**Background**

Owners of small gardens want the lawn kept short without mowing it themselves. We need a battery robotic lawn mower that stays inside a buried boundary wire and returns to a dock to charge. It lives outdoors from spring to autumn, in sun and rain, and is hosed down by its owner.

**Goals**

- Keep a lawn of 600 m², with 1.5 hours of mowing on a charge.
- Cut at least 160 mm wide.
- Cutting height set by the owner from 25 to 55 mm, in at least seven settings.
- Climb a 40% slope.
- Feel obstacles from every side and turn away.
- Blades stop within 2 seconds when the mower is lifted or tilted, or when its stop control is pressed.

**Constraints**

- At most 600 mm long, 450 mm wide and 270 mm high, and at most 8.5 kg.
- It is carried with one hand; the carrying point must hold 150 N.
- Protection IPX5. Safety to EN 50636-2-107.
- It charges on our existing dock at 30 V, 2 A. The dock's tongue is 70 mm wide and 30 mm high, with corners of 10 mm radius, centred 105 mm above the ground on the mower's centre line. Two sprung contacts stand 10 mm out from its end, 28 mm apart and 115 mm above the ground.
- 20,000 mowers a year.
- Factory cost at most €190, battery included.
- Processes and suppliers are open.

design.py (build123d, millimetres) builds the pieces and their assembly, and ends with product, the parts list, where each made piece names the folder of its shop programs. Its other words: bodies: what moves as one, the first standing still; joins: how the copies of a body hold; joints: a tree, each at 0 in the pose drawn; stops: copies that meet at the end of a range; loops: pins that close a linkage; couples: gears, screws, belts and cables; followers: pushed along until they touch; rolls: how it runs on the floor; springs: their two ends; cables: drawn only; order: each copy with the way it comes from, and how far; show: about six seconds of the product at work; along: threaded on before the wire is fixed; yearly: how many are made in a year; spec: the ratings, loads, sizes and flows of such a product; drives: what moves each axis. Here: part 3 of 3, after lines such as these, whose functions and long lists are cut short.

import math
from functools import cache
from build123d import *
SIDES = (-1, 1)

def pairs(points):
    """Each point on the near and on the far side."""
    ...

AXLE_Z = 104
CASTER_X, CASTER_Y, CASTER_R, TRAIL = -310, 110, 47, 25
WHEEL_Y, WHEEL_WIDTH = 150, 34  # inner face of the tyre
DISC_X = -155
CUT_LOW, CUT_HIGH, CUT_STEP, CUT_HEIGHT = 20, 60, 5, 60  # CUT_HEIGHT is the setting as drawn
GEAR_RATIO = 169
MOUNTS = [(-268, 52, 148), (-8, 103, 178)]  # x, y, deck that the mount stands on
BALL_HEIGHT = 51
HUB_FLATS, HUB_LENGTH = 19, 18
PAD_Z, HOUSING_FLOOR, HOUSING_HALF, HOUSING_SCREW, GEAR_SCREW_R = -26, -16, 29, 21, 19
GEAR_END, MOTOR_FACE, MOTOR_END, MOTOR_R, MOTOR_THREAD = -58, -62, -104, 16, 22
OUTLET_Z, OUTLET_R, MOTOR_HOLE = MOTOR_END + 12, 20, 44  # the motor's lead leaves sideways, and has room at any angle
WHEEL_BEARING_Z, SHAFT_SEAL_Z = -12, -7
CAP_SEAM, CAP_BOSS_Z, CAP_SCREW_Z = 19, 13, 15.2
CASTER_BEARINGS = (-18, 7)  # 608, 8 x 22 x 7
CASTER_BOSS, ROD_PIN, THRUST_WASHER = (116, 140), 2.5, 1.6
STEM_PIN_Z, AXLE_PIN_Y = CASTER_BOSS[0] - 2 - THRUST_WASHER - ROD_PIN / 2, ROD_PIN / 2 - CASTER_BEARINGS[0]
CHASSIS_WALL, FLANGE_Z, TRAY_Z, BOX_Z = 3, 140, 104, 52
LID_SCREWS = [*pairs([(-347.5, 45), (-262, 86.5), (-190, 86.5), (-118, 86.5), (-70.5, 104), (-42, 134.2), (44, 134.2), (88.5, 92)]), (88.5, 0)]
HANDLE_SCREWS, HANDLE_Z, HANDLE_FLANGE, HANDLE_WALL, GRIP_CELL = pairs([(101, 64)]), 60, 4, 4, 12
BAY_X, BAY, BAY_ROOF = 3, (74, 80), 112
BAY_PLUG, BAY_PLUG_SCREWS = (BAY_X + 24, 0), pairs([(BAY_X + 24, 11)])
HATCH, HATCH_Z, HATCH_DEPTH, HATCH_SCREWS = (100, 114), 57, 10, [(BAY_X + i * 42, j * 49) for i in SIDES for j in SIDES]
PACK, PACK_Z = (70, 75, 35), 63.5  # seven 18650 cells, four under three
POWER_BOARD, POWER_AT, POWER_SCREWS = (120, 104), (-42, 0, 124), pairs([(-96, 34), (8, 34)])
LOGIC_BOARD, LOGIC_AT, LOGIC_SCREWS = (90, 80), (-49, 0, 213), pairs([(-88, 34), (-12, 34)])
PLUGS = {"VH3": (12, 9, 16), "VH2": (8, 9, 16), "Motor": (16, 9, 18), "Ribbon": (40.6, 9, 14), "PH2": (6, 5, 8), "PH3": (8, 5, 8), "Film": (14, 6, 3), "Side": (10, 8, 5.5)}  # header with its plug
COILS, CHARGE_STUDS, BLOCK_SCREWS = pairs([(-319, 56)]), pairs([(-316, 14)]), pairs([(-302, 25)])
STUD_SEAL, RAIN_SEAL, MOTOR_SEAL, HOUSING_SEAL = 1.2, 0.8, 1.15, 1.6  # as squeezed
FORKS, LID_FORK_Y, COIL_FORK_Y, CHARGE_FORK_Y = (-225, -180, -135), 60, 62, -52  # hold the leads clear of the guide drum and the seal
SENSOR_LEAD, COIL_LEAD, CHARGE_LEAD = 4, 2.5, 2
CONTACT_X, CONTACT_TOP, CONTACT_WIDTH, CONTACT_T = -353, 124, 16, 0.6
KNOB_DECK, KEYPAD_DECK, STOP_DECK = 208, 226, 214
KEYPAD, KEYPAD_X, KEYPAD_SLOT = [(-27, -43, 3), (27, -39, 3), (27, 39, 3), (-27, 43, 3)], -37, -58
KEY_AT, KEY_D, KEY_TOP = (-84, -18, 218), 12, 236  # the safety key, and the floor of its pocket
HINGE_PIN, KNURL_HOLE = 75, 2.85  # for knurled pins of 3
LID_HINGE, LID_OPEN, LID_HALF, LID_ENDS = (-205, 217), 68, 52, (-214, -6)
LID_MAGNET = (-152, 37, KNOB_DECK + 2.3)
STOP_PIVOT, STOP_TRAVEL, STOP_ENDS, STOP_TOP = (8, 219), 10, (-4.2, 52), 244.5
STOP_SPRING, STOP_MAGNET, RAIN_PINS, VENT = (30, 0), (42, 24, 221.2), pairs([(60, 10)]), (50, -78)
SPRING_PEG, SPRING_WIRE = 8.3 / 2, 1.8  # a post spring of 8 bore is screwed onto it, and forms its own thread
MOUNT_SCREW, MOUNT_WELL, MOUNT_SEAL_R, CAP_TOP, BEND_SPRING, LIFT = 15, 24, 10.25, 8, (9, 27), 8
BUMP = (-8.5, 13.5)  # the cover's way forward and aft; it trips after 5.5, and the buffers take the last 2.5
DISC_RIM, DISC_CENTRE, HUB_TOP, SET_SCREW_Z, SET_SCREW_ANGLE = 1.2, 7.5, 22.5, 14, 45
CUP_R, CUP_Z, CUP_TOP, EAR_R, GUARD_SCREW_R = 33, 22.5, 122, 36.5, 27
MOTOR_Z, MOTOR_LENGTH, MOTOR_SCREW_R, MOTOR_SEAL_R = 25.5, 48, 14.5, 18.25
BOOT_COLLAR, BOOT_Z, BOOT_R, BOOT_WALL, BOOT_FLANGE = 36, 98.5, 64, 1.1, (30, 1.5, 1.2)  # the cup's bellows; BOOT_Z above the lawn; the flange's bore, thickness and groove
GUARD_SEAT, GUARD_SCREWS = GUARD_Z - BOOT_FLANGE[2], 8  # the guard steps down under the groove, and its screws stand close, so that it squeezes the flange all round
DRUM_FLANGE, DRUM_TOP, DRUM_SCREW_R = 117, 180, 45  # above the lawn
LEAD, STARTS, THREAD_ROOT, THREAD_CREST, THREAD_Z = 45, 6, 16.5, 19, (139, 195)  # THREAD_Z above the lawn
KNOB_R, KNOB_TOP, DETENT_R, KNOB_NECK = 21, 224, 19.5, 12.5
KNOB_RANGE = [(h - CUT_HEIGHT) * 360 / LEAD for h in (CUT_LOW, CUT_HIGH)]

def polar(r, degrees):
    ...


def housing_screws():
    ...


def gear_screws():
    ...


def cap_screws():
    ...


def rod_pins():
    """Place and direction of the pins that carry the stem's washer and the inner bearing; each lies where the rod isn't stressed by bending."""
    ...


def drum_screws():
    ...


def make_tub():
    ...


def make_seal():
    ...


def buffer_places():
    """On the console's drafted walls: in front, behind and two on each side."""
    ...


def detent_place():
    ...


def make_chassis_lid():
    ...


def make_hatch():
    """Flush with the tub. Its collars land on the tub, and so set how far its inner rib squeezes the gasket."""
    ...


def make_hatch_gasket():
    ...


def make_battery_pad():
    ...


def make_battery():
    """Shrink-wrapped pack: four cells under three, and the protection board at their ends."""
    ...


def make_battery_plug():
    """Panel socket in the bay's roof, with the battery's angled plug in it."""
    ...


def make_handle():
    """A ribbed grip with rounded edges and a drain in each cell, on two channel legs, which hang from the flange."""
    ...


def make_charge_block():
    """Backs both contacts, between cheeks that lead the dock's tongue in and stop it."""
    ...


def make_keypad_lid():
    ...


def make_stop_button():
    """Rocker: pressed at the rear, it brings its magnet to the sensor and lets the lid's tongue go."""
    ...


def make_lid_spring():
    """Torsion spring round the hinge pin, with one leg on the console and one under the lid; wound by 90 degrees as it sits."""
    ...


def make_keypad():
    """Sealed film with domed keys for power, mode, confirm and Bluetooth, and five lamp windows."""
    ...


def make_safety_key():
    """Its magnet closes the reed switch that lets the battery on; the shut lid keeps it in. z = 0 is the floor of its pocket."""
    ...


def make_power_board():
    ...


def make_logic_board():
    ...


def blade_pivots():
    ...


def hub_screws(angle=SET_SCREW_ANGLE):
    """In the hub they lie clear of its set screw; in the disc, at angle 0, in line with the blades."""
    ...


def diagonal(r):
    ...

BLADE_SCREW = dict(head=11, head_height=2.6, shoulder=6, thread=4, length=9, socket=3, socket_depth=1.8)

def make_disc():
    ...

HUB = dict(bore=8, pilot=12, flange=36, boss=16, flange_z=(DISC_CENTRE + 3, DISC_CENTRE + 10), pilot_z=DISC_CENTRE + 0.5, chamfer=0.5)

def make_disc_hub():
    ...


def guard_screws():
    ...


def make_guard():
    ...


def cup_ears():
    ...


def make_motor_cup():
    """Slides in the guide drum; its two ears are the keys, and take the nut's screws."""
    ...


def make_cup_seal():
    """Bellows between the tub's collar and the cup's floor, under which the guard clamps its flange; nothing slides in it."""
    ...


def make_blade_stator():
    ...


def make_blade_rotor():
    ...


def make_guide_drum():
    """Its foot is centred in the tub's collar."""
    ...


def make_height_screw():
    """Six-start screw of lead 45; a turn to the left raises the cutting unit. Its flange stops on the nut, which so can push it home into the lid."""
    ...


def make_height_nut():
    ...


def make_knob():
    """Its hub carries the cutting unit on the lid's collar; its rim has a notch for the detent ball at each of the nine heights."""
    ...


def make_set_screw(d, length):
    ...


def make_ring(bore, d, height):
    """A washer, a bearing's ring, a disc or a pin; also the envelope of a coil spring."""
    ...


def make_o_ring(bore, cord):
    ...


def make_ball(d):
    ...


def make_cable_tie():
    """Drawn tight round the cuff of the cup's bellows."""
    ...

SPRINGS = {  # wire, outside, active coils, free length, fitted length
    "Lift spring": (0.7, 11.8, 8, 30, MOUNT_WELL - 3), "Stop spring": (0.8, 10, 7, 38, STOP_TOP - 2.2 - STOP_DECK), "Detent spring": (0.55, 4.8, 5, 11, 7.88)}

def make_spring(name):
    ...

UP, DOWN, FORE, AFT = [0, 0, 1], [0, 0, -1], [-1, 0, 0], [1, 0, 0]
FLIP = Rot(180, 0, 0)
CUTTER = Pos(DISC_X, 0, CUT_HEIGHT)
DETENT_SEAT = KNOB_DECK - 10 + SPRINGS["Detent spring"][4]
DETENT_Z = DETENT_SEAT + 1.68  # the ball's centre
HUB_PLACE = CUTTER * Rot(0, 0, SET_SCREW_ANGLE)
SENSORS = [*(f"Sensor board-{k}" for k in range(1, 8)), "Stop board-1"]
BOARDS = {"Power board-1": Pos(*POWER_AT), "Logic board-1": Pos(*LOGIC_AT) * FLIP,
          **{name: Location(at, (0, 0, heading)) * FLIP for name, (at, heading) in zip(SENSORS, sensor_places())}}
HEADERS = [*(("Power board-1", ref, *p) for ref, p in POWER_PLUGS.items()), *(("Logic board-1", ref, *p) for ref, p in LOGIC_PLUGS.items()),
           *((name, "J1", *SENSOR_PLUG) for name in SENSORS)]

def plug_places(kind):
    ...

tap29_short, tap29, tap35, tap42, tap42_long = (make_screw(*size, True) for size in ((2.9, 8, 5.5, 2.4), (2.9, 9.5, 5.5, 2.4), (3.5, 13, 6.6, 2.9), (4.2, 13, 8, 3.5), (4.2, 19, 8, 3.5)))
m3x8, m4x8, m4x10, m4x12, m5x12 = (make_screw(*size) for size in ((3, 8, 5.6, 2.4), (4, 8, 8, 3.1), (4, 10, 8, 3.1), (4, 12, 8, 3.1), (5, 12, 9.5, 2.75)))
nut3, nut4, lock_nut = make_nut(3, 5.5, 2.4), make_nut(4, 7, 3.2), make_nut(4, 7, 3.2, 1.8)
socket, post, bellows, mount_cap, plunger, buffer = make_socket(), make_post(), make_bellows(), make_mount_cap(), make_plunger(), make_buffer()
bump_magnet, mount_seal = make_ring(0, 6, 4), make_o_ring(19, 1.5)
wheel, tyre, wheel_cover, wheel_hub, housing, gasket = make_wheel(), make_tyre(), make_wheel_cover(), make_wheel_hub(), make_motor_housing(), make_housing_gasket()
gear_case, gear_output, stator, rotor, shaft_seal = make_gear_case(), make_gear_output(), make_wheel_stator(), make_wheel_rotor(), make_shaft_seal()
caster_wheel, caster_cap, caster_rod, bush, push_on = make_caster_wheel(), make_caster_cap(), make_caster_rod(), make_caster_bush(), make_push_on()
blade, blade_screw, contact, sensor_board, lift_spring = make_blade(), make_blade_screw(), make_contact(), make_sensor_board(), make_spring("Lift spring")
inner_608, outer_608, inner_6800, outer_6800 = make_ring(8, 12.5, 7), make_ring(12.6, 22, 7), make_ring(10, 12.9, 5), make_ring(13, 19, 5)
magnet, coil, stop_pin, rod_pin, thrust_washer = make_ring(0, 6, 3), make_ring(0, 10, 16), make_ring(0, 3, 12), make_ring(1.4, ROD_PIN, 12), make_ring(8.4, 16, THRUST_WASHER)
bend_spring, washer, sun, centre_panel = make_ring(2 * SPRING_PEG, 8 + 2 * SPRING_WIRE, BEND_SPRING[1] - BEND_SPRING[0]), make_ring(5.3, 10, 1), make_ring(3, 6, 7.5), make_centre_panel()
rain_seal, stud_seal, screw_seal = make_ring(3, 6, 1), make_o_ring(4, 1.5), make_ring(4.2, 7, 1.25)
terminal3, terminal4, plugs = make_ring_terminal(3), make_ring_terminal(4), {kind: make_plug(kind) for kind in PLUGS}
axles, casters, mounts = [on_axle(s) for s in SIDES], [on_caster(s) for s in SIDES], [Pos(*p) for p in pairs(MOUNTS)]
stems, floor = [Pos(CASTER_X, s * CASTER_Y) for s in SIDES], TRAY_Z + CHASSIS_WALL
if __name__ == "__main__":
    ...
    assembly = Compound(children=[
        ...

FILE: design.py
        *[m * bellows for m in mounts],  # Bellows
        *[m * mount_cap for m in mounts],  # Mount cap
        *[m * Pos(0, 0, MOTOR_SEAL / 2) * mount_seal for m in mounts],  # Mount seal
        *[m * plunger for m in mounts],  # Plunger
        *[m * Pos(0, 0, 3 - MOUNT_WELL) * lift_spring for m in mounts],  # Lift spring
        *[m * Pos(0, 0, 0.2 - MOUNT_WELL) * magnet for m in mounts],  # Lift magnet
        *[m * Pos(s * MOUNT_SCREW, 0, 3) * tap29 for m in mounts for s in SIDES],  # Mount screw
        Location() * make_tub(),  # Tub-1
        Location() * make_seal(),  # Perimeter seal-1
        Location() * make_chassis_lid(),  # Chassis lid-1
        *[p * buffer for p in buffer_places()],  # Buffer
        *[Pos(x, y, FLANGE_Z - 3) * FLIP * tap35 for x, y in LID_SCREWS],  # Lid screw
        Location() * make_handle(),  # Handle-1
        *[Pos(x, y, FLANGE_Z - 3 - HANDLE_FLANGE) * FLIP * tap42_long for x, y in HANDLE_SCREWS],  # Handle screw
        Location() * make_battery(),  # Battery-1
        Location() * make_battery_plug(),  # Battery plug-1
        *[Pos(x, y, BAY_ROOF - 2) * FLIP * tap29 for x, y in BAY_PLUG_SCREWS],  # Plug screw
        Location() * make_battery_pad(),  # Battery pad-1
        Location() * make_hatch_gasket(),  # Hatch gasket-1
        Location() * make_hatch(),  # Hatch-1
        *[Pos(x, y, HATCH_Z) * FLIP * tap35 for x, y in HATCH_SCREWS],  # Hatch screw
        Location() * make_charge_block(),  # Charge block-1
        *[Pos(x, y, TRAY_Z + STUD_SEAL / 2) * stud_seal for x, y in CHARGE_STUDS],  # Stud seal
        *[Pos(x, y, TRAY_Z) * contact for x, y in CHARGE_STUDS],  # Contact
        *[Pos(x, y, TRAY_Z - CONTACT_T) * FLIP * m4x12 for x, y in CHARGE_STUDS],  # Charge stud
        *[Pos(x, y, TRAY_Z - CONTACT_T - 3.5) * FLIP * tap35 for x, y in BLOCK_SCREWS],  # Block screw
        *[Pos(x, y, floor + 3.2) * terminal4 for x, y in CHARGE_STUDS],  # Charge terminal
        *[Pos(x, y, z) * nut4 for z in (floor, floor + 3.8) for x, y in CHARGE_STUDS],  # Charge nut
        *[Pos(x, y, floor) * coil for x, y in COILS],  # Wire coil
        BOARDS["Power board-1"] * make_power_board(),  # Power board-1
        BOARDS["Logic board-1"] * make_logic_board(),  # Logic board-1
        *[BOARDS[name] * sensor_board for name in SENSORS[:-1]],  # Sensor board
        BOARDS["Stop board-1"] * sensor_board,  # Stop board-1
        *[Pos(x, y, POWER_AT[2] + 1.6) * tap29 for x, y in POWER_SCREWS],  # Power board screw
        *[Pos(x, y, LOGIC_AT[2] - 1.6) * FLIP * tap29 for x, y in LOGIC_SCREWS],  # Logic board screw
        *[BOARDS[name] * Pos(0, 0, 1.6) * tap29_short for name in SENSORS],  # Sensor screw
        *[p * plugs["VH3"] for p in plug_places("VH3")],  # VH3 plug
        *[p * plugs["VH2"] for p in plug_places("VH2")],  # VH2 plug
        *[p * plugs["Motor"] for p in plug_places("Motor")],  # Motor plug
        *[p * plugs["Ribbon"] for p in plug_places("Ribbon")],  # Ribbon plug
        *[p * plugs["PH2"] for p in plug_places("PH2")],  # PH2 plug
        *[p * plugs["PH3"] for p in plug_places("PH3")],  # PH3 plug
        *[p * plugs["Film"] for p in plug_places("Film")],  # Film plug
        *[p * plugs["Side"] for p in plug_places("Side")],  # Side plug
        Pos(KEYPAD_X, 0, KEYPAD_DECK) * make_keypad(),  # Keypad-1
        Pos(*KEY_AT) * make_safety_key(),  # Safety key-1
        Pos(*KEY_AT) * Pos(0, 0, 0.2) * magnet,  # Key magnet-1
        Location() * make_keypad_lid(),  # Keypad lid-1
        Pos(*LID_MAGNET) * magnet,  # Lid magnet-1
        Location((LID_HINGE[0], HINGE_PIN / 2, LID_HINGE[1]), (90, 0, 0)) * make_ring(0, 3, HINGE_PIN),  # Hinge pin-1
        Pos(LID_HINGE[0], 0, LID_HINGE[1]) * make_lid_spring(),  # Lid spring-1
        Location() * make_stop_button(),  # Stop button-1
        *[Location((STOP_PIVOT[0], s * (LID_HALF + 0.2), STOP_PIVOT[1]), (90 * s, 0, 0)) * stop_pin for s in SIDES],  # Stop pin
        Pos(*STOP_SPRING, STOP_DECK) * make_spring("Stop spring"),  # Stop spring-1
        Pos(*STOP_MAGNET) * magnet,  # Stop magnet-1
        *[Pos(x, y, STOP_DECK) * rain_seal for x, y in RAIN_PINS],  # Rain seal
        *[Pos(x, y, STOP_DECK + RAIN_SEAL) * m3x8 for x, y in RAIN_PINS],  # Rain electrode
        *[Location((x, y, STOP_DECK - CHASSIS_WALL), (0, 0, math.copysign(90, y))) * FLIP * terminal3 for x, y in RAIN_PINS],  # Rain terminal
        *[Pos(x, y, STOP_DECK - CHASSIS_WALL - 0.6) * FLIP * nut3 for x, y in RAIN_PINS],  # Rain nut
        Pos(*VENT, MOUNTS[1][2]) * make_ring(0, 13, 0.3),  # Vent membrane-1
        *[a * gasket for a in axles],  # Housing gasket
        *[a * housing for a in axles],  # Motor housing
        *[a * Pos(*p, HOUSING_FLOOR + 3) * screw_seal for a in axles for p in gear_screws() + housing_screws()],  # Screw seal
        *[a * Pos(*p, HOUSING_FLOOR + 4) * tap42 for a in axles for p in housing_screws()],  # Housing screw
        *[a * Pos(*p, HOUSING_FLOOR + 4) * m4x8 for a in axles for p in gear_screws()],  # Gear screw
        *[a * gear_case for a in axles],  # Gear case
        *[a * gear_output for a in axles],  # Gear output
        *[a * stator for a in axles],  # Wheel stator
        *[a * rotor for a in axles],  # Wheel rotor
        *[a * Pos(0, 0, GEAR_END + 0.5) * sun for a in axles],  # Sun gear
        *[a * Pos(0, 0, WHEEL_BEARING_Z) * outer_6800 for a in axles],  # Wheel bearing outer
        *[a * Pos(0, 0, WHEEL_BEARING_Z) * inner_6800 for a in axles],  # Wheel bearing inner
        *[a * Pos(0, 0, SHAFT_SEAL_Z) * shaft_seal for a in axles],  # Shaft seal
        *[a * wheel_hub for a in axles],  # Wheel hub
        *[a * wheel for a in axles],  # Wheel
        *[a * tyre for a in axles],  # Tyre
        *[a * Pos(0, 0, HUB_LENGTH + 3) * washer for a in axles],  # Wheel washer
        *[a * Pos(0, 0, HUB_LENGTH + 4) * m5x12 for a in axles],  # Wheel screw
        *[a * wheel_cover for a in axles],  # Wheel cover
        *[a * centre_panel for a in axles],  # Centre panel
        *[s * caster_rod for s in stems],  # Caster rod
        *[s * p * bush for s in stems for p in (Pos(0, 0, CASTER_BOSS[0]) * FLIP, Pos(0, 0, CASTER_BOSS[1]))],  # Caster bush
        *[s * Plane(at, z_dir=way).offset(-6).location * rod_pin for s in stems for at, way in rod_pins()],  # Rod pin
        *[s * Pos(0, 0, STEM_PIN_Z + ROD_PIN / 2) * thrust_washer for s in stems],  # Thrust washer
        *[s * Pos(0, 0, CASTER_BOSS[1] + 2.2) * push_on for s in stems],  # Stem washer
        *[c * Pos(0, 0, CASTER_BEARINGS[1] + 7) * push_on for c in casters],  # Axle washer
        *[c * Pos(0, 0, z) * outer_608 for c in casters for z in CASTER_BEARINGS],  # Caster bearing outer
        *[c * Pos(0, 0, z) * inner_608 for c in casters for z in CASTER_BEARINGS],  # Caster bearing inner
        *[c * caster_wheel for c in casters],  # Caster wheel
        *[c * caster_cap for c in casters],  # Caster cap
        *[c * Pos(*p, CAP_SCREW_Z) * tap35 for c in casters for p in cap_screws()],  # Cap screw
        Pos(DISC_X, 0) * make_guide_drum(),  # Guide drum-1
        CUTTER * make_cup_seal(),  # Cup seal-1
        Pos(DISC_X, 0, BOOT_Z + 1) * make_cable_tie(),  # Seal tie-1
        *[Pos(x, y, DRUM_FLANGE + 3) * tap35 for x, y in drum_screws()],  # Drum screw
        CUTTER * make_motor_cup(),  # Motor cup-1
        CUTTER * make_height_nut(),  # Height nut-1
        *[CUTTER * Pos(*p, CUP_TOP + 3) * tap29 for p in cup_ears()],  # Nut screw
        Pos(DISC_X, 0) * make_height_screw(),  # Height screw-1
        Pos(DISC_X, 0, THREAD_Z[1] + 7) * make_o_ring(12.8, 2),  # Knob seal-1
        Pos(DISC_X, 0) * make_knob(),  # Knob-1
        Pos(DISC_X, 0, KNOB_TOP - 3.6) * tap35,  # Knob screw-1
        Pos(*detent_place(), KNOB_DECK - 10) * make_spring("Detent spring"),  # Detent spring-1
        Pos(*detent_place(), DETENT_Z) * make_ball(5),  # Detent ball-1
        CUTTER * Pos(0, 0, MOTOR_Z - MOTOR_SEAL / 2) * make_o_ring(35, 1.5),  # Motor seal-1
        CUTTER * make_blade_stator(),  # Blade stator-1
        HUB_PLACE * make_blade_rotor(),  # Blade rotor-1
        *[CUTTER * Pos(*p, CUP_Z) * FLIP * m3x8 for p in diagonal(MOTOR_SCREW_R)],  # Motor screw
        CUTTER * make_guard(),  # Guard-1
        *[CUTTER * Pos(*p, GUARD_SEAT) * FLIP * tap35 for p in guard_screws()],  # Guard screw
        HUB_PLACE * make_disc_hub(),  # Disc hub-1
        HUB_PLACE * Location((15.5, 0, SET_SCREW_Z), (0, 90, 0)) * make_set_screw(4, 12),  # Set screw-1
        CUTTER * make_disc(),  # Disc-1
        *[CUTTER * Pos(*p, DISC_CENTRE) * FLIP * m4x10 for p in hub_screws(0)],  # Disc screw
        *[CUTTER * Location((*p, 0), (0, 0, 90 * k)) * blade for k, p in enumerate(blade_pivots())],  # Blade
        *[CUTTER * Pos(*p) * FLIP * blade_screw for p in blade_pivots()],  # Blade screw
        *[CUTTER * Pos(*p, DISC_RIM + 3) * lock_nut for p in blade_pivots()],  # Blade nut
    ])


# ---- Product
def made(name, material, finish, **more):
    return {name: {"folder": name.lower().replace(" ", "_"), "material": material, "finish": finish, **more}}


def bought(what, *names, **more):
    return {name: {"bought": what, **more} for name in names}


def some(name, *numbers):
    return [f"{name}-{k}" for k in numbers]


def every(name, count):
    return some(name, *range(1, count + 1))


def put(copies, way, travel=40, **more):
    return {"put": [copies] if isinstance(copies, str) else copies, "from": way, "travel": travel, **more}


def tapped(d, pitch, spots, z0, z1):
    return [{"male": False, "d": d, "pitch": pitch, "from": [*p, z0], "to": [*p, z1]} for p in spots]


def plug_names():
    """Each header's copy, with its board and its reference there."""
    count = {}
    for board, ref, kind, *_ in HEADERS:
        count[kind] = count.get(kind, 0) + 1
        yield f"{kind} plug-{count[kind]}", board, ref


def plug_end(board, ref):
    """Where a cable runs into that plug."""
    kind, x, y, _ = next(h[2:] for h in HEADERS if h[:2] == (board, ref))
    _, width, height = PLUGS[kind]
    way = Vector({"Side": (-1, 0, 0), "Film": (1, 0, 0)}.get(kind, (0, 0, -1)))
    mouth = Vector(x, y, 1.6 + height) if way.Z else Vector(x, y, 1.6 + height / 2) - way * (width / 2)
    at, on = ((BOARDS[board] * Pos(p)).position for p in (mouth, mouth + way))
    return ["frame", list(at), list(on - at)]


def plug_start(board, ref):
    body, at, way = plug_end(board, ref)
    return [body, at, [-v for v in way]]


def cable(d, finish, *through):
    return {"d": d, "finish": finish, "through": [p if isinstance(p[0], str) else ["frame", list(p[:3]), list(p[3:])] for p in through]}


GREY, DARK, BLACK, YELLOW = "#6e6f70 plastic", "#47484a plastic", "black plastic", "#f9a825 plastic"
WHEEL_MOTOR, GEARBOX = "brushless motor 32 mm 24 V 20 W 6000 rpm with Hall sensors", "planetary gearbox 32 mm, three stages, 169:1"
CASTER_BEARING = "sealed ball bearing 608-2RS, 8 x 22 x 7"
BLADE_MOTOR = "brushless motor 42 mm 24 V 50 W 3000 rpm with Hall sensors, sealed bearings and shaft seal"
NAMES = {-1: "left", 1: "right"}
ENDS = list(enumerate(SIDES, 1))

pieces = {
    **made("Shell", "ASA", GREY), **made("Hood", "ASA", YELLOW), **made("Rear panel", "ASA", GREY), **made("Socket", "rubber EPDM", "black rubber"),
    **made("Post", "acetal (POM)", BLACK), **made("Bellows", "rubber EPDM", "black rubber"), **made("Mount cap", "PA6", BLACK), **made("Buffer", "rubber EPDM", "black rubber"),
    **made("Plunger", "acetal (POM)", BLACK), **made("Tub", "ABS", DARK), **made("Chassis lid", "ASA", DARK), **made("Handle", "PP-GF30", DARK), **made("Hatch", "ABS", DARK),
    **made("Hatch gasket", "foam", "black foam"), **made("Battery pad", "foam", "black foam"),  # self-adhesive closed-cell EPDM
    **made("Housing gasket", "rubber EPDM", "black rubber"), **made("Cup seal", "rubber EPDM", "black rubber"), **made("Safety key", "ASA", "#c8201c plastic"),
    **made("Charge block", "PA6-GF30", DARK), **made("Contact", "phosphor bronze", "nickel"), **made("Keypad lid", "ASA", DARK), **made("Stop button", "ASA", "#c8201c plastic"),
    **made("Power board", "FR4", "green"), **made("Logic board", "FR4", "green"), **made("Sensor board", "FR4", "green"), **made("Stop board", "FR4", "green"),
    **made("Motor housing", "PA6-GF30", BLACK), **made("Wheel hub", "sintered stainless steel", "stainless steel"), **made("Wheel", "PP-GF30", "#4e4f4f plastic"),
    **made("Tyre", "TPE", "#4e4f4f plastic"), **made("Wheel cover", "ASA", GREY), **made("Centre panel", "ASA", GREY), **made("Caster rod", "stainless steel 304", "stainless steel"),
    **made("Caster bush", "acetal (POM)", BLACK), **made("Caster wheel", "PP", "#2c2d2e plastic"), **made("Caster cap", "PP", DARK),
    **made("Guide drum", "acetal (POM)", BLACK), **made("Motor cup", "PA6-GF30", BLACK), **made("Height nut", "PA6", BLACK), **made("Height screw", "acetal (POM)", "white plastic"),
    **made("Knob", "ASA", YELLOW), **made("Guard", "PP", BLACK), **made("Disc", "PA6-GF30", BLACK), **made("Blade", "stainless steel 420", "stainless steel"),
    **made("Disc hub", "aluminium 6061-T6", "aluminium", threads=[*tapped(4, 0.7, hub_screws(), *HUB["flange_z"]), {"male": False, "d": 4, "pitch": 0.7, "from": [18, 0, SET_SCREW_Z], "to": [4, 0, SET_SCREW_Z]}]),
    **made("Blade screw", "stainless steel 304", "stainless steel", threads=[{"male": True, "d": 4, "pitch": 0.7, "from": [0, 0, -DISC_RIM - 0.9], "to": [0, 0, -DISC_RIM - BLADE_SCREW["length"]]}]),
    **{k: v for name in SPRINGS for k, v in made(name, "stainless steel 304", "stainless steel").items()},  # spring-hard wire 1.4310
    **bought("TAPPING 2.9x9.5", "Mount screw", "Power board screw", "Logic board screw", "Plug screw", "Nut screw", finish="stainless steel"),
    **bought("TAPPING 2.9x8", "Sensor screw", finish="stainless steel"),

    **bought("TAPPING 3.5x13", "Hood screw", "Panel screw", "Lid screw", "Hatch screw", "Drum screw", "Knob screw", "Guard screw", "Block screw", finish="stainless steel"),
    **bought("TAPPING 3.5x13", "Cap screw", finish="blackened steel"),
    **bought("TAPPING 4.2x13", "Housing screw", finish="stainless steel"), **bought("TAPPING 4.2x19", "Handle screw", finish="stainless steel"),
    **bought("ISO7045 M3x8", "Rain electrode", finish="stainless steel"), **bought("ISO7045 M4x12", "Charge stud", material="brass C260", finish="brass"),
    # The five kinds of screw that go into metal which turns or shakes are bought with a locking patch, DIN 267-28
    **bought("ISO7045 M3x8", "Motor screw", finish="stainless steel"), **bought("ISO7045 M4x8", "Gear screw", finish="stainless steel"), **bought("ISO7045 M4x10", "Disc screw", finish="stainless steel"),
    **bought("ISO7380 M5x12", "Wheel screw", finish="stainless steel"), **bought("ISO4026 M4x12", "Set screw"),
    **bought("ISO4032 M3", "Rain nut"), **bought("ISO4032 M4", "Charge nut"), **bought("ISO10511 M4", "Blade nut"), **bought("ISO7089 M8", "Thrust washer", finish="stainless steel"), **bought("BALL 5", "Detent ball"),
    **bought(CASTER_BEARING, "Caster bearing outer", material="bearing steel 100Cr6", finish="steel", grams=8.6),
    **bought(CASTER_BEARING, "Caster bearing inner", material="bearing steel 100Cr6", finish="steel", grams=3.4),
    **bought("BEARING 6800", "Wheel bearing outer", "Wheel bearing inner"), **bought("ORING 4x1.5", "Stud seal"), **bought("ORING 35x1.5", "Motor seal"),
    **bought("serrated lock washer M5", "Wheel washer", material="spring steel", finish="zinc steel", grams=0.4),
    **bought("knurled pin 3 x 75", "Hinge pin", material="stainless steel 304", finish="stainless steel", grams=4),
    **bought("knurled pin 3 x 12", "Stop pin", material="stainless steel 304", finish="stainless steel", grams=0.7),
    **bought("coiled spring pin ISO 8750 2.5 x 12", "Rod pin", material="stainless spring steel 301", finish="stainless steel", grams=0.3),
    **bought("bonded seal for M4", "Screw seal", material="rubber NBR", finish="black rubber", grams=0.1),  # its steel ring, 1 thick, takes the screw's load
    **bought("panel socket 3-way 10 A with angled plug", "Battery plug", material="PA6", finish=BLACK, grams=4),
    **bought("sealing washer 3 x 6 x 1", "Rain seal", material="rubber EPDM", finish="black rubber", grams=0.1),
    **bought("MAGNET 6x3", "Lift magnet", "Stop magnet", "Lid magnet", "Key magnet"), **bought("MAGNET 6x4", "Bump magnet"), **bought("ORING 19x1.5", "Mount seal"), **bought("ORING 12.8x2", "Knob seal"),
    **bought("cable tie 3.6 x 250, weatherproof", "Seal tie", material="PA6", finish=BLACK, grams=1.2, flexible=True),
    **bought("radial shaft seal 10 x 22 x 5", "Shaft seal", material="rubber NBR", finish="black rubber", grams=3),
    **bought("seal cord 3 mm 40 Shore A, joined to a ring", "Perimeter seal", material="rubber EPDM", finish="black rubber", grams=10),
    **bought("push-on washer clip for 8 mm rod", "Stem washer", "Axle washer", material="stainless spring steel 301", finish="stainless steel", grams=0.5, flexible=True),
    **bought("close-wound spring 1.8 x 11.6 x 18, 15 N initial tension", "Post spring", material="stainless spring steel 301", finish="stainless steel", grams=6.2,
             threads=tapped(2 * SPRING_PEG, -SPRING_WIRE, [(0, 0)], 0, 4) + tapped(2 * SPRING_PEG, -SPRING_WIRE, [(0, 0)], 18, 14)),
    **bought("torsion spring 1.2 x 6.4, 12 coils", "Lid spring", material="stainless spring steel 301", finish="stainless steel", grams=2.1),
    **bought("Li-ion battery 7S1P 25.2 V 2.5 Ah with protection board and thermistor", "Battery", material="PVC", finish="#2a4f9a plastic", grams=370),
    **bought("pickup coil 100 mH on a ferrite core 10 x 16", "Wire coil", material="ferrite", finish=BLACK, grams=6),
    **bought("membrane keypad with 4 keys and 5 LEDs", "Keypad", material="PET", finish="#2f3a45 plastic", grams=7),
    **bought("adhesive vent membrane 13 mm", "Vent membrane", material="PET", finish="white plastic", grams=0.1),
    **bought("ring terminal M4", "Charge terminal", material="copper", finish="tin", grams=0.7), **bought("ring terminal M3", "Rain terminal", material="copper", finish="tin", grams=0.4),
    **{f"{kind} plug": {"bought": f"{what} header with plug", "material": "PA6", "finish": "white plastic", "grams": grams} for kind, what, grams in (
        ("VH3", "JST VH 3-way 10 A", 2), ("VH2", "JST VH 2-way 10 A", 1.5), ("Motor", "Micro-Fit 8-way 5 A", 3), ("Ribbon", "IDC 26-way", 6), ("PH2", "JST PH 2-way", 0.3),
        ("PH3", "JST PH 3-way", 0.4), ("Film", "FFC 10-way", 0.4), ("Side", "JST PH 3-way surface-mount side-entry", 0.6))},
    **bought(GEARBOX, "Gear case", material="steel", finish="steel", grams=125, threads=tapped(4, 0.7, gear_screws(), HOUSING_FLOOR, HOUSING_FLOOR - 4) + tapped(MOTOR_THREAD, 1, [(0, 0)], MOTOR_FACE, GEAR_END)),
    **bought(GEARBOX, "Sun gear", material="steel", finish="steel", grams=1.2), **bought(GEARBOX, "Gear output", material="steel", finish="steel", grams=105, threads=tapped(5, 0.8, [(0, 0)], HUB_LENGTH, HUB_LENGTH - 12)),
    **bought(WHEEL_MOTOR, "Wheel stator", material="steel", finish="zinc steel", grams=150, threads=[{"male": True, "d": MOTOR_THREAD, "pitch": 1, "from": [0, 0, MOTOR_FACE], "to": [0, 0, GEAR_END]}]),
    **bought(WHEEL_MOTOR, "Wheel rotor", material="steel", finish="steel", grams=33),
    **bought(BLADE_MOTOR, "Blade stator", material="steel", finish="blackened steel", grams=290, threads=tapped(3, 0.5, diagonal(MOTOR_SCREW_R), MOTOR_Z, MOTOR_Z + 7)),
    **bought(BLADE_MOTOR, "Blade rotor", material="steel", finish="steel", grams=88)}

bodies = {
    "frame": ["Tub-1"],
    "cover": ["Shell-1", "Hood-1", "Rear panel-1", *every("Hood screw", 10), *every("Panel screw", 4), *every("Bump magnet", 2), *every("Socket", 4)],
    "carrier": ["Motor cup-1", "Height nut-1", *every("Nut screw", 2), "Motor seal-1", "Blade stator-1", *every("Motor screw", 4), "Guard-1", *every("Guard screw", GUARD_SCREWS)],
    "disc": ["Blade rotor-1", "Disc hub-1", "Set screw-1", "Disc-1", *every("Disc screw", 4), *every("Blade screw", 4), *every("Blade nut", 4)],
    **{f"blade {k}": [f"Blade-{k}"] for k in range(1, 5)},
    "knob": ["Height screw-1", "Knob seal-1", "Knob-1", "Knob screw-1"], "detent": ["Detent ball-1"], "keypad lid": ["Keypad lid-1", "Lid magnet-1"],
    "stop button": ["Stop button-1", "Stop magnet-1"], "safety key": ["Safety key-1", "Key magnet-1"]}
joints = [
    {"name": "height", "type": "slide", "on": "frame", "moves": "carrier", "at": [DISC_X, 0, DRUM_FLANGE], "axis": UP, "range": [CUT_LOW - CUT_HEIGHT, CUT_HIGH - CUT_HEIGHT]},
    {"name": "knob", "type": "hinge", "on": "frame", "moves": "knob", "at": [DISC_X, 0, KNOB_DECK], "axis": UP, "range": KNOB_RANGE, "holds_by": ["Detent ball-1", "Knob-1"]},
    {"name": "detent", "type": "slide", "on": "frame", "moves": "detent", "at": [*detent_place(), DETENT_Z], "axis": UP, "range": [-1.2, 0]},
    {"name": "disc", "type": "hinge", "on": "carrier", "moves": "disc", "at": [DISC_X, 0, CUT_HEIGHT + MOTOR_Z], "axis": UP},
    *({"name": f"blade {k}", "type": "hinge", "on": "disc", "moves": f"blade {k}", "at": [DISC_X + x, y, CUT_HEIGHT], "axis": UP} for k, (x, y) in enumerate(blade_pivots(), 1)),
    {"name": "stop", "type": "hinge", "on": "frame", "moves": "stop button", "at": [STOP_PIVOT[0], 0, STOP_PIVOT[1]], "axis": [0, 1, 0], "range": [0, STOP_TRAVEL]},
    {"name": "keypad lid", "type": "hinge", "on": "frame", "moves": "keypad lid", "at": [LID_HINGE[0], 0, LID_HINGE[1]], "axis": [0, -1, 0], "range": [0, LID_OPEN], "after": {"stop": STOP_TRAVEL}},
    {"name": "safety key", "type": "slide", "on": "frame", "moves": "safety key", "at": list(KEY_AT), "axis": UP, "range": [0, 12], "comes_out": True, "after": {"stop": STOP_TRAVEL, "keypad lid": 60}}]
joins = [
    *([m, "Shell-1", "glue"] for m in every("Bump magnet", 2)), *([s, "Shell-1", "snap"] for s in every("Socket", 4)), *([c, "Tub-1", "press"] for c in every("Caster bush", 4)),
    *([c, "Tub-1", "glue"] for c in every("Wire coil", 2)), *([b, "Chassis lid-1", "glue"] for b in every("Buffer", 6)), ["Lid magnet-1", "Keypad lid-1", "glue"], ["Key magnet-1", "Safety key-1", "glue"],
    ["Cup seal-1", "Tub-1", "press"], ["Seal tie-1", "Cup seal-1", "clamp"],
    *([plug, board, "solder"] for plug, board, _ in plug_names()), ["Keypad-1", "Chassis lid-1", "glue"], ["Vent membrane-1", "Chassis lid-1", "glue"],
    *([p, "Chassis lid-1", "press"] for p in ("Hinge pin-1", "Stop pin-1", "Stop pin-2")), ["Stop magnet-1", "Stop button-1", "glue"], ["Battery pad-1", "Hatch-1", "glue"],
    ["Hatch gasket-1", "Tub-1", "glue"], *([nut, "Disc-1", "press"] for nut in every("Blade nut", 4)), *([f"Charge stud-{k}", f"Contact-{k}", "solder"] for k, _ in ENDS)]
couples = [{"follows": "height", "drive": "knob", "ratio": LEAD / 360, "between": ["Height nut-1", "Height screw-1"], "starts": STARTS, "left": True}]
springs = [
    {"copy": "Stop spring-1", "from": ["frame", [*STOP_SPRING, STOP_DECK]], "to": ["stop button", [*STOP_SPRING, STOP_TOP - 2.2]]},
    {"copy": "Detent spring-1", "from": ["frame", [*detent_place(), KNOB_DECK - 10]], "to": ["detent", [*detent_place(), DETENT_SEAT]]},
    {"copy": "Lid spring-1", "from": ["frame", [LID_HINGE[0] + 16, 6.9, KNOB_DECK + 0.6]], "to": ["keypad lid", [LID_HINGE[0] + 20, -6.9, LID_HINGE[1] + 12.1]]},
    {"copy": "Cup seal-1", "from": ["frame", [DISC_X, 0, BOOT_Z]], "to": ["carrier", [DISC_X, 0, CUT_HEIGHT + CUP_Z]]}]
stops = [
    *({"joint": "knob", "at": end, "between": ["Knob-1", "Chassis lid-1"]} for end in KNOB_RANGE), *({"joint": "stop", "at": end, "between": ["Stop button-1", "Chassis lid-1"]} for end in (0, STOP_TRAVEL)),
    *({"joint": "keypad lid", "at": end, "between": ["Keypad lid-1", "Chassis lid-1"]} for end in (0, LID_OPEN)), {"joint": "safety key", "at": 0, "between": ["Safety key-1", "Chassis lid-1"]}]
drives = [{"joint": "disc", "by": ["Blade stator-1", "Blade rotor-1"], "rated": 0.16, "peak": 0.35, "speed": 2850 * 6}]
followers, loops = [{"joint": "detent", "between": ["Detent ball-1", "Knob-1"], "toward": 1}], []

for k, side in ENDS:
    name, two = NAMES[side], (2 * k - 1, 2 * k)
    bodies |= {
        f"{name} wheel": [f"{piece}-{k}" for piece in ("Gear output", "Wheel bearing inner", "Wheel hub", "Wheel", "Tyre", "Wheel washer", "Wheel screw", "Wheel cover", "Centre panel")],
        f"{name} rotor": [f"Wheel rotor-{k}", f"Sun gear-{k}"],
        f"{name} swivel": [f"Caster rod-{k}", *some("Rod pin", *two), f"Thrust washer-{k}", f"Stem washer-{k}", f"Axle washer-{k}", *some("Caster bearing inner", *two)],
        f"{name} caster": [f"Caster wheel-{k}", f"Caster cap-{k}", *some("Caster bearing outer", *two), *some("Cap screw", 3 * k - 2, 3 * k - 1, 3 * k)]}
    joints += [
        {"name": f"{name} wheel", "type": "hinge", "on": "frame", "moves": f"{name} wheel", "at": [0, side * WHEEL_Y, AXLE_Z], "axis": [0, -1, 0]},
        {"name": f"{name} rotor", "type": "hinge", "on": "frame", "moves": f"{name} rotor", "at": [0, side * (WHEEL_Y - 80), AXLE_Z], "axis": [0, -1, 0]},
        {"name": f"{name} swivel", "type": "hinge", "on": "frame", "moves": f"{name} swivel", "at": [CASTER_X, side * CASTER_Y, CASTER_BOSS[0]], "axis": UP},
        {"name": f"{name} caster", "type": "hinge", "on": f"{name} swivel", "moves": f"{name} caster", "at": [CASTER_X + TRAIL, side * CASTER_Y, CASTER_R], "axis": [0, -1, 0]}]
    joins += [
        [f"Tyre-{k}", f"Wheel-{k}", "overmould"], [f"Wheel cover-{k}", f"Wheel-{k}", "snap"], [f"Centre panel-{k}", f"Wheel cover-{k}", "snap"],
        [f"Sun gear-{k}", f"Wheel rotor-{k}", "press"], [f"Wheel bearing outer-{k}", f"Motor housing-{k}", "press"], [f"Shaft seal-{k}", f"Motor housing-{k}", "press"],
        *([b, f"Caster wheel-{k}", "press"] for b in some("Caster bearing outer", *two)),
        *([f"{clip}-{k}", f"Caster rod-{k}", "clamp"] for clip in ("Stem washer", "Axle washer")), *([pin, f"Caster rod-{k}", "press"] for pin in some("Rod pin", *two))]
    couples += [{"follows": f"{name} rotor", "drive": f"{name} wheel", "ratio": GEAR_RATIO, "between": [f"Sun gear-{k}", f"Gear output-{k}"], "unit": True}]
    drives += [{"joint": f"{name} wheel", "by": [f"Wheel stator-{k}", f"Wheel rotor-{k}"], "rated": 3, "peak": 4.5, "speed": round(math.degrees(22000 / 60 / AXLE_Z))}]

BEND_Z = sum(BEND_SPRING) / 2
TILT = [round(math.degrees(math.asin(way / (BALL_HEIGHT - BEND_Z))), 1) for way in BUMP]
for k, (name, (x, y, z)) in enumerate(zip(("left front", "right front", "left rear", "right rear"), pairs(MOUNTS)), 1):
    lift, slider, stem, ball = f"{name} lift", f"{name} plunger", f"{name} post", [x, y, z + BALL_HEIGHT]
    bodies |= {slider: [f"Plunger-{k}", f"Lift magnet-{k}", f"Post spring-{k}"], stem: [f"Post-{k}"]}
    joints += [{"name": lift, "type": "slide", "on": "frame", "moves": slider, "at": [x, y, z], "axis": UP, "range": [0, LIFT]},
               {"name": stem, "type": "hinge", "on": slider, "moves": stem, "at": [x, y, z + BEND_Z], "axis": [0, 1, 0], "range": TILT, "flexes": f"Post spring-{k}"}]
    if name == "left rear":
        joints += [{"name": "cover", "type": "hinge", "on": stem, "moves": "cover", "at": ball, "axis": [0, 1, 0]}]
    else:
        loops += [{"between": [stem, "cover"], "at": ball, "type": "ball"}]
    joins += [[f"Lift magnet-{k}", f"Plunger-{k}", "press"], [f"Bellows-{k}", f"Mount cap-{k}", "press"]]  # the bellows are stretched over their spigots
    springs += [{"copy": f"Lift spring-{k}", "from": [slider, [x, y, z + 3 - MOUNT_WELL]], "to": ["frame", [x, y, z]]},
                {"copy": f"Post spring-{k}", "from": [slider, [x, y, z + BEND_SPRING[0]]], "to": [stem, [x, y, z + BEND_SPRING[1]]]},
                {"copy": f"Bellows-{k}", "from": ["frame", [x, y, z + 4]], "to": [stem, [x, y, z + BEND_SPRING[1] + 2.5]]}]
    followers += [{"joint": lift, "between": [f"Plunger-{k}", "Chassis lid-1"], "toward": -1}]
    stops += [{"joint": lift, "at": 0, "between": [f"Plunger-{k}", "Chassis lid-1"]}, {"joint": lift, "at": LIFT, "between": [f"Plunger-{k}", f"Mount cap-{k}"]}]

# Supply rails
#   25.2 V (21 to 29.4), 6 A peak: battery, by a 3-core lead with the thermistor and the plug in its bay, to J1 of the power board, its 7.5 A fuse and the main switch.
#     That closes only while the safety key is in: the power key or the dock starts it, and the controller holds it. Off, the pack feeds nothing.
#   Motor rail: from the main switch through a second one, which RUN closes. Open, it passes 0.09 A at most, which keeps the drivers' brakes on.
#   30 V, 2 A: dock, by the contacts, their studs and two wires, to J2; a regulator holds 29.3 V before a diode to the pack, also if that is flat and the controller dead.
#   5 V, 0.5 A: step-down converter on the power board; feeds the motors' Hall sensors, the coil amplifiers and, by the ribbon, the logic board.
#   3.3 V, 0.1 A: regulator on the logic board; feeds the controller, Bluetooth, the tilt sensor, the keypad and the sensor boards.
# Loads and inputs
#   Wheel motors (0.9 A rated, 1.5 A peak): a driver chip each; blade motor (2.2 A rated, 5 A peak): a gate driver and six MOSFETs. 8-core leads with the Hall signals run to J3, J4 and J5.
#     The controller sets each one's speed and reads its speed and current.
#   Wire coils: shielded leads to J7 and J8. Logic board: 3-core leads from the lift sensors to J2 to J5, stop J6, bump J9 and J10, lid J11; rain electrodes to J7; keypad tail to J8.
#   A sensor drives its line high only while its magnet is in place, north pole downward, so a lost magnet or an open lead stops the mower.
#   Stop, the open lid, the tilt sensor or a lift that lasts 0.8 s clears a latch; at a shorter lift, as when a bump tips the cover, the controller brakes the blades.
#     Only the confirm key sets the latch again, 10 s after it is let go, if the lid is shut by then. RUN needs that latch, the shut lid and the controller;
#     without it the motor rail opens and all three drivers brake, whatever the controller does.
POWER, LOGIC = "Power board-1", "Logic board-1"
TUB_FLOOR, LID_ROOF = TRAY_Z + CHASSIS_WALL, MOUNTS[0][2] - CHASSIS_WALL


def in_forks(y, z):
    return [(x, y, z, *AFT) for x in FORKS]


def sensor_lead(board, ref, *through):
    return cable(SENSOR_LEAD, "grey plastic", plug_start(board, "J1"), *through, plug_end(LOGIC, ref))


cables = [
    cable(4, "black rubber", (BAY_X + 31, 9.4, PACK_Z + 32.3, *FORE), (BAY_X + 2, 13, 103, *FORE), (BAY_X - 11, 0, 105, 0, -1, 0), (BAY_X + 1, -12, 106, *AFT), (BAY_PLUG[0] - 4, -3, BAY_ROOF - 6, 1, 0.4, 0)),
    cable(4, "black rubber", (*BAY_PLUG, BAY_ROOF + 8, *UP), (38, 4, 148, *UP), (25, 7, 161, *FORE), plug_end(POWER, "J1")),
    cable(5, "black rubber", ["carrier", [DISC_X + 25, 0, CUT_HEIGHT + MOTOR_Z + MOTOR_LENGTH - 5], UP], ["carrier", [DISC_X + 25, 0, CUT_HEIGHT + 95], UP],
          ["carrier", [DISC_X + 42, 0, CUT_HEIGHT + 112], AFT], (-66, 0, 186, *AFT), plug_end(POWER, "J5")),
    cable(1, "grey plastic", plug_start(POWER, "J6"), (-68, -32, 148, 0, 1, 0), (-68, -8, 155, *UP), (-67, -24, 162, 0, -1, 0), (-66, -42, 169, *UP),  # folded, so that it is plugged with the lid still raised
          (-65, -24, 176, 0, 1, 0), (-64, -8, 182, *UP), (-62, -22, 188, 0, -1, 0), plug_end(LOGIC, "J1")),
    cable(0.3, "white plastic", (KEYPAD_SLOT, 0, KEYPAD_DECK, *DOWN), (KEYPAD_SLOT - 6, 0, 219, *FORE), (-93, 0, 217, *FORE), (-98, 0, 213, *DOWN), plug_end(LOGIC, "J8")),
    sensor_lead("Sensor board-5", "J9", (-326, 10, 141, 0, 1, 0), (-314, 21, 140, *AFT), (-262, 23, 139, *AFT), (-243, 42, 139, 0.5, 1, 0), *in_forks(LID_FORK_Y, LID_ROOF - 1.55 * SENSOR_LEAD),
                (-114, 47, 138, 1, -1, 0), (-92, 25, 170, 0.4, -0.2, 1)),
    sensor_lead("Sensor board-6", "J10", (35, 48, 170, -0.3, -1, 0), (8, 24, 182, -1, -0.5, 0.4)),
    sensor_lead("Sensor board-7", "J11", (-102, 35, 194, 1, -0.2, -0.8), (-84, 27, 186, 1, -0.6, 0)),
    sensor_lead("Stop board-1", "J6", (30, -26, 202, -1, 0, -0.5), (2, -22, 190, *FORE))]
for k, side in ENDS:
    low = TUB_FLOOR + 2.1 * k - 1
    cables += [
        cable(5, "black rubber", (OUTLET_R, side * (WHEEL_Y + OUTLET_Z), AXLE_Z, *AFT), (40, side * 55, 126, *UP), (12, side * 44, 160, *FORE), (-12, side * 43, 160, *FORE), plug_end(POWER, f"J{k + 2}")),
        cable(CHARGE_LEAD, "red plastic" if k == 1 else BLACK, (CHARGE_STUDS[0][0] + 11, side * 14, 111.8, *AFT), (-278, side * 3, 110, *AFT), (-250, -28, low, 0.6, -1, 0), *in_forks(CHARGE_FORK_Y, low),
              (-100, -46, low + 2, 1, -0.3, 0), (-56, -22 + side * 1.2, 118, *AFT), (14, -22 + side * 1.2, 118, *AFT), (31, -20 + side * 1.2, 138, *UP), (22, -14 + side * 1.2, 154, -1, 0.6, 0), plug_end(POWER, "J2")),
        cable(COIL_LEAD, "black rubber", (COILS[0][0], side * 56, 123, *UP), (-309, side * 60, 132, *AFT), (-284, side * 64, 111, 1, 0, -0.05), *in_forks(side * COIL_FORK_Y, TUB_FLOOR + 1.4),
              (-113, side * 58, 126, 0.3, 0, 1), (-104, side * 51, 144, 1, -side * 0.6, 0), plug_end(POWER, f"J{k + 6}")),
        sensor_lead(f"Sensor board-{k}", f"J{k + 1}", (-257, side * 7, 118, *AFT), (-243, side * 35, 131, 0.3, side, 0.4), *in_forks(side * LID_FORK_Y, LID_ROOF - 0.55 * SENSOR_LEAD), (-116, side * 46, 142, 1, -side, 0),
                    (-100, side * 24, 172, 0.4, -side * 0.2, 1)),
        sensor_lead(f"Sensor board-{k + 2}", f"J{k + 3}", (-13, side * 55, 158, -0.3, -side * 0.4, 1), (-22, side * 42, 172, -0.5, -side, 1)),
        cable(1.2, "white plastic", (RAIN_PINS[0][0], side * 19, STOP_DECK - 4.6, 0, side, 0), (58, side * 26, 198, *DOWN), (18, side - 2, 186, *FORE), plug_end(LOGIC, "J7"))]


def drive_steps(k, side):
    out, unit = [0, side, 0], f"{NAMES[side]} drive"
    return [
        {"group": unit, "steps": [
            {"put": [f"{piece}-{k}" for piece in ("Gear case", "Gear output", "Sun gear")]}, put([f"Wheel stator-{k}", f"Wheel rotor-{k}"], [0, -side, 0], 20), put(f"Motor housing-{k}", out, 50),
            put(some("Screw seal", *range(8 * k - 7, 8 * k - 3)), out), put(some("Gear screw", *range(4 * k - 3, 4 * k + 1)), out),
            put([f"Wheel bearing outer-{k}", f"Wheel bearing inner-{k}"], out), put(f"Shaft seal-{k}", out)]},
        put(f"Housing gasket-{k}", out), put(f"@{unit}", out, 100), put(some("Screw seal", *range(8 * k - 3, 8 * k + 1)), out), put(some("Housing screw", *range(4 * k - 3, 4 * k + 1)), out)]


def wheel_steps(k, side):
    out, unit = [0, side, 0], f"{NAMES[side]} drive wheel"
    return [
        {"group": unit, "steps": [{"put": [f"Wheel-{k}"]}, {"put": [f"Tyre-{k}"], "in_place": "poured"}]},  # injected round the rim
        put(f"Wheel hub-{k}", out), put(f"@{unit}", out, 50), put(f"Wheel washer-{k}", out), put(f"Wheel screw-{k}", out), put(f"Wheel cover-{k}", out), put(f"Centre panel-{k}", out)]


def caster_steps(k, side):
    cap, back, a, b, name = [0, -1, 0], [0, 1, 0], 2 * k - 1, 2 * k, NAMES[side]
    return [
        {"group": f"{name} caster wheel", "steps": [{"put": [f"Caster wheel-{k}"]}, *(put([f"Caster bearing outer-{n}", f"Caster bearing inner-{n}"], way) for n, way in ((a, back), (b, cap)))]},
        {"group": f"{name} caster unit", "steps": [
            {"put": [f"Caster rod-{k}"]}, put(f"Rod pin-{a}", cap, 20), put(f"Rod pin-{b}", FORE, 20), put(f"@{name} caster wheel", cap, 50), put(f"Axle washer-{k}", cap), put(f"Caster cap-{k}", cap),
            put(some("Cap screw", 3 * k - 2, 3 * k - 1, 3 * k), cap), put(f"Thrust washer-{k}", UP, 50)]},
        put(f"Caster bush-{a}", DOWN), put(f"Caster bush-{b}", UP), put(f"@{name} caster unit", DOWN, 60), put(f"Stem washer-{k}", UP)]


def board_steps(board, way, screws):
    headers = [plug for plug, on, _ in plug_names() if on == board]
    return [{"group": board[:-2] + board[-1], "steps": [{"put": [board]}, put(headers, way, 20)]}, put("@" + board[:-2] + board[-1], way, 100), put(screws, way, 100)]


order = [
    {"put": ["Tub-1"]}, *drive_steps(1, -1), *drive_steps(2, 1), put(every("Wire coil", 2), UP),
    *(step for k, _ in ENDS for step in ({"group": f"contact {k}", "steps": [{"put": [f"Contact-{k}"]}, put(f"Charge stud-{k}", DOWN), put(f"Stud seal-{k}", UP)]}, put(f"@contact {k}", DOWN))),
    put(some("Charge nut", 1, 2), UP), put(every("Charge terminal", 2), UP), put(some("Charge nut", 3, 4), UP), put("Charge block-1", DOWN), put(every("Block screw", 2), DOWN),
    put("Battery plug-1", DOWN, 80), put(every("Plug screw", 2), DOWN, 80),
    put("Guide drum-1", UP), put(every("Drum screw", 4), UP, 80),
    {"group": "cutting unit", "steps": [
        {"put": ["Motor cup-1"]}, put("Motor seal-1", UP, 110), put(["Blade stator-1", "Blade rotor-1"], UP, 130), put(every("Motor screw", 4), DOWN), put("Height nut-1", UP), put(every("Nut screw", 2), UP),
        put("Height screw-1", UP, 60, lead=-LEAD, at=[DISC_X, 0, 0]), put("Knob seal-1", UP)]},
    put("@cutting unit", UP, 140), *board_steps(POWER, UP, every("Power board screw", 4)), put("Perimeter seal-1", UP),
    {"group": "upper chassis", "steps": [
        {"put": ["Chassis lid-1"]}, *(put(f"Buffer-{k}", list(Plane(p).z_dir), 20) for k, p in enumerate(buffer_places(), 1)), put("Keypad-1", UP), put("Vent membrane-1", UP), put(every("Rain seal", 2), UP), put(every("Rain electrode", 2), UP),
        put(every("Rain terminal", 2), DOWN, 80), put(every("Rain nut", 2), DOWN, 80),
        *board_steps(LOGIC, DOWN, every("Logic board screw", 4)), *(step for k, board in enumerate(SENSORS, 1) for step in board_steps(board, DOWN, f"Sensor screw-{k}")),
        *(step for k in range(1, 5) for step in ({"group": f"plunger {k}", "steps": [{"put": [f"Plunger-{k}"]}, put(f"Lift magnet-{k}", DOWN)]}, put(f"@plunger {k}", UP))),
        put(every("Lift spring", 4), UP, 50), put(every("Mount seal", 4), UP), put(every("Mount cap", 4), UP), put(every("Mount screw", 8), UP),
        put(every("Post spring", 4), UP), put(every("Post", 4), UP), put(every("Bellows", 4), UP, 50)]},
    put("@upper chassis", UP, 110), put(every("Lid screw", len(LID_SCREWS)), DOWN), put("Handle-1", DOWN), put(every("Handle screw", 2), DOWN),
    put("Detent spring-1", UP), put("Detent ball-1", UP), put("Knob-1", UP), put("Knob screw-1", UP),
    {"group": "key", "steps": [{"put": ["Safety key-1"]}, put("Key magnet-1", DOWN)]}, put("@key", UP),
    put("Lid spring-1", UP), {"group": "flap", "steps": [{"put": ["Keypad lid-1"]}, put("Lid magnet-1", DOWN)]}, put("@flap", UP), put("Hinge pin-1", [0, -1, 0], 90), put("Stop spring-1", UP),
    {"group": "button", "steps": [{"put": ["Stop button-1"]}, put("Stop magnet-1", DOWN)]}, put("@button", UP), *(put(f"Stop pin-{k}", [0, side, 0], 20) for k, side in ENDS),
    put("Hatch gasket-1", DOWN), put("Battery-1", DOWN, 60), {"group": "battery hatch", "steps": [{"put": ["Hatch-1"]}, put("Battery pad-1", UP)]}, put("@battery hatch", DOWN), put(every("Hatch screw", 4), DOWN),
    put("Cup seal-1", DOWN), {"put": ["Seal tie-1"], "in_place": "tied"}, put("Disc hub-1", DOWN), put("Set screw-1", [*polar(1, SET_SCREW_ANGLE), 0], 20), put("Guard-1", DOWN), put(every("Guard screw", GUARD_SCREWS), DOWN),
    {"group": "cutting disc", "steps": [{"put": ["Disc-1"]}, put(every("Blade nut", 4), UP), put(every("Blade", 4), DOWN), put(every("Blade screw", 4), DOWN)]},
    put("@cutting disc", DOWN), put(every("Disc screw", 4), DOWN),
    *caster_steps(1, -1), *caster_steps(2, 1), *wheel_steps(1, -1), *wheel_steps(2, 1),
    {"group": "floating cover", "steps": [
        {"put": ["Shell-1"]}, put(every("Socket", 4), DOWN), put(every("Bump magnet", 2), DOWN), put("Hood-1", UP, 150), put(every("Hood screw", 10), DOWN), put("Rear panel-1", DOWN), put(every("Panel screw", 4), DOWN)]},
    put("@floating cover", UP, 220)]

product = {
    "name": "Robotic lawn mower", "yearly": 20000, "pieces": pieces, "bodies": bodies, "joins": joins, "joints": joints, "stops": stops, "loops": loops, "couples": couples,
    "followers": followers, "springs": springs, "drives": drives, "cables": cables, "order": order,
    "rolls": {"along": FORE, "wheels": [[f"{NAMES[side]} {joint}", f"{piece}-{k}"] for k, side in ENDS for joint, piece in (("wheel", "Tyre"), ("caster", "Caster wheel"))]},
    "show": [
        {"move": {"stop": STOP_TRAVEL}, "seconds": 0.3}, {"move": {"keypad lid": 60}, "seconds": 0.6}, {"move": {"knob": -200}, "seconds": 0.8}, {"move": {"keypad lid": 0}, "seconds": 0.5},
        {"move": {"stop": 0}, "seconds": 0.2}, {"move": {"roll": 600, "disc": 2880}, "seconds": 2, "steady": True},
        {"move": {"left rear post": 22, "disc": 3240}, "seconds": 0.3}, {"move": {"left rear post": 0, "roll": 350, "left swivel": 180, "right swivel": 180, "disc": 5040}, "seconds": 1.5}],
    "spec": {"size": [545, 405, 245], "grams": 7500, "volts": 25.2, "watts": 42, "run_hours": 1.5, "ip": 45,
             "loads": [{"on": "Handle-1", "newtons": 150, "way": AFT, "at": [HANDLE_SCREWS[0][0], 0, HANDLE_Z + 8]}]}}
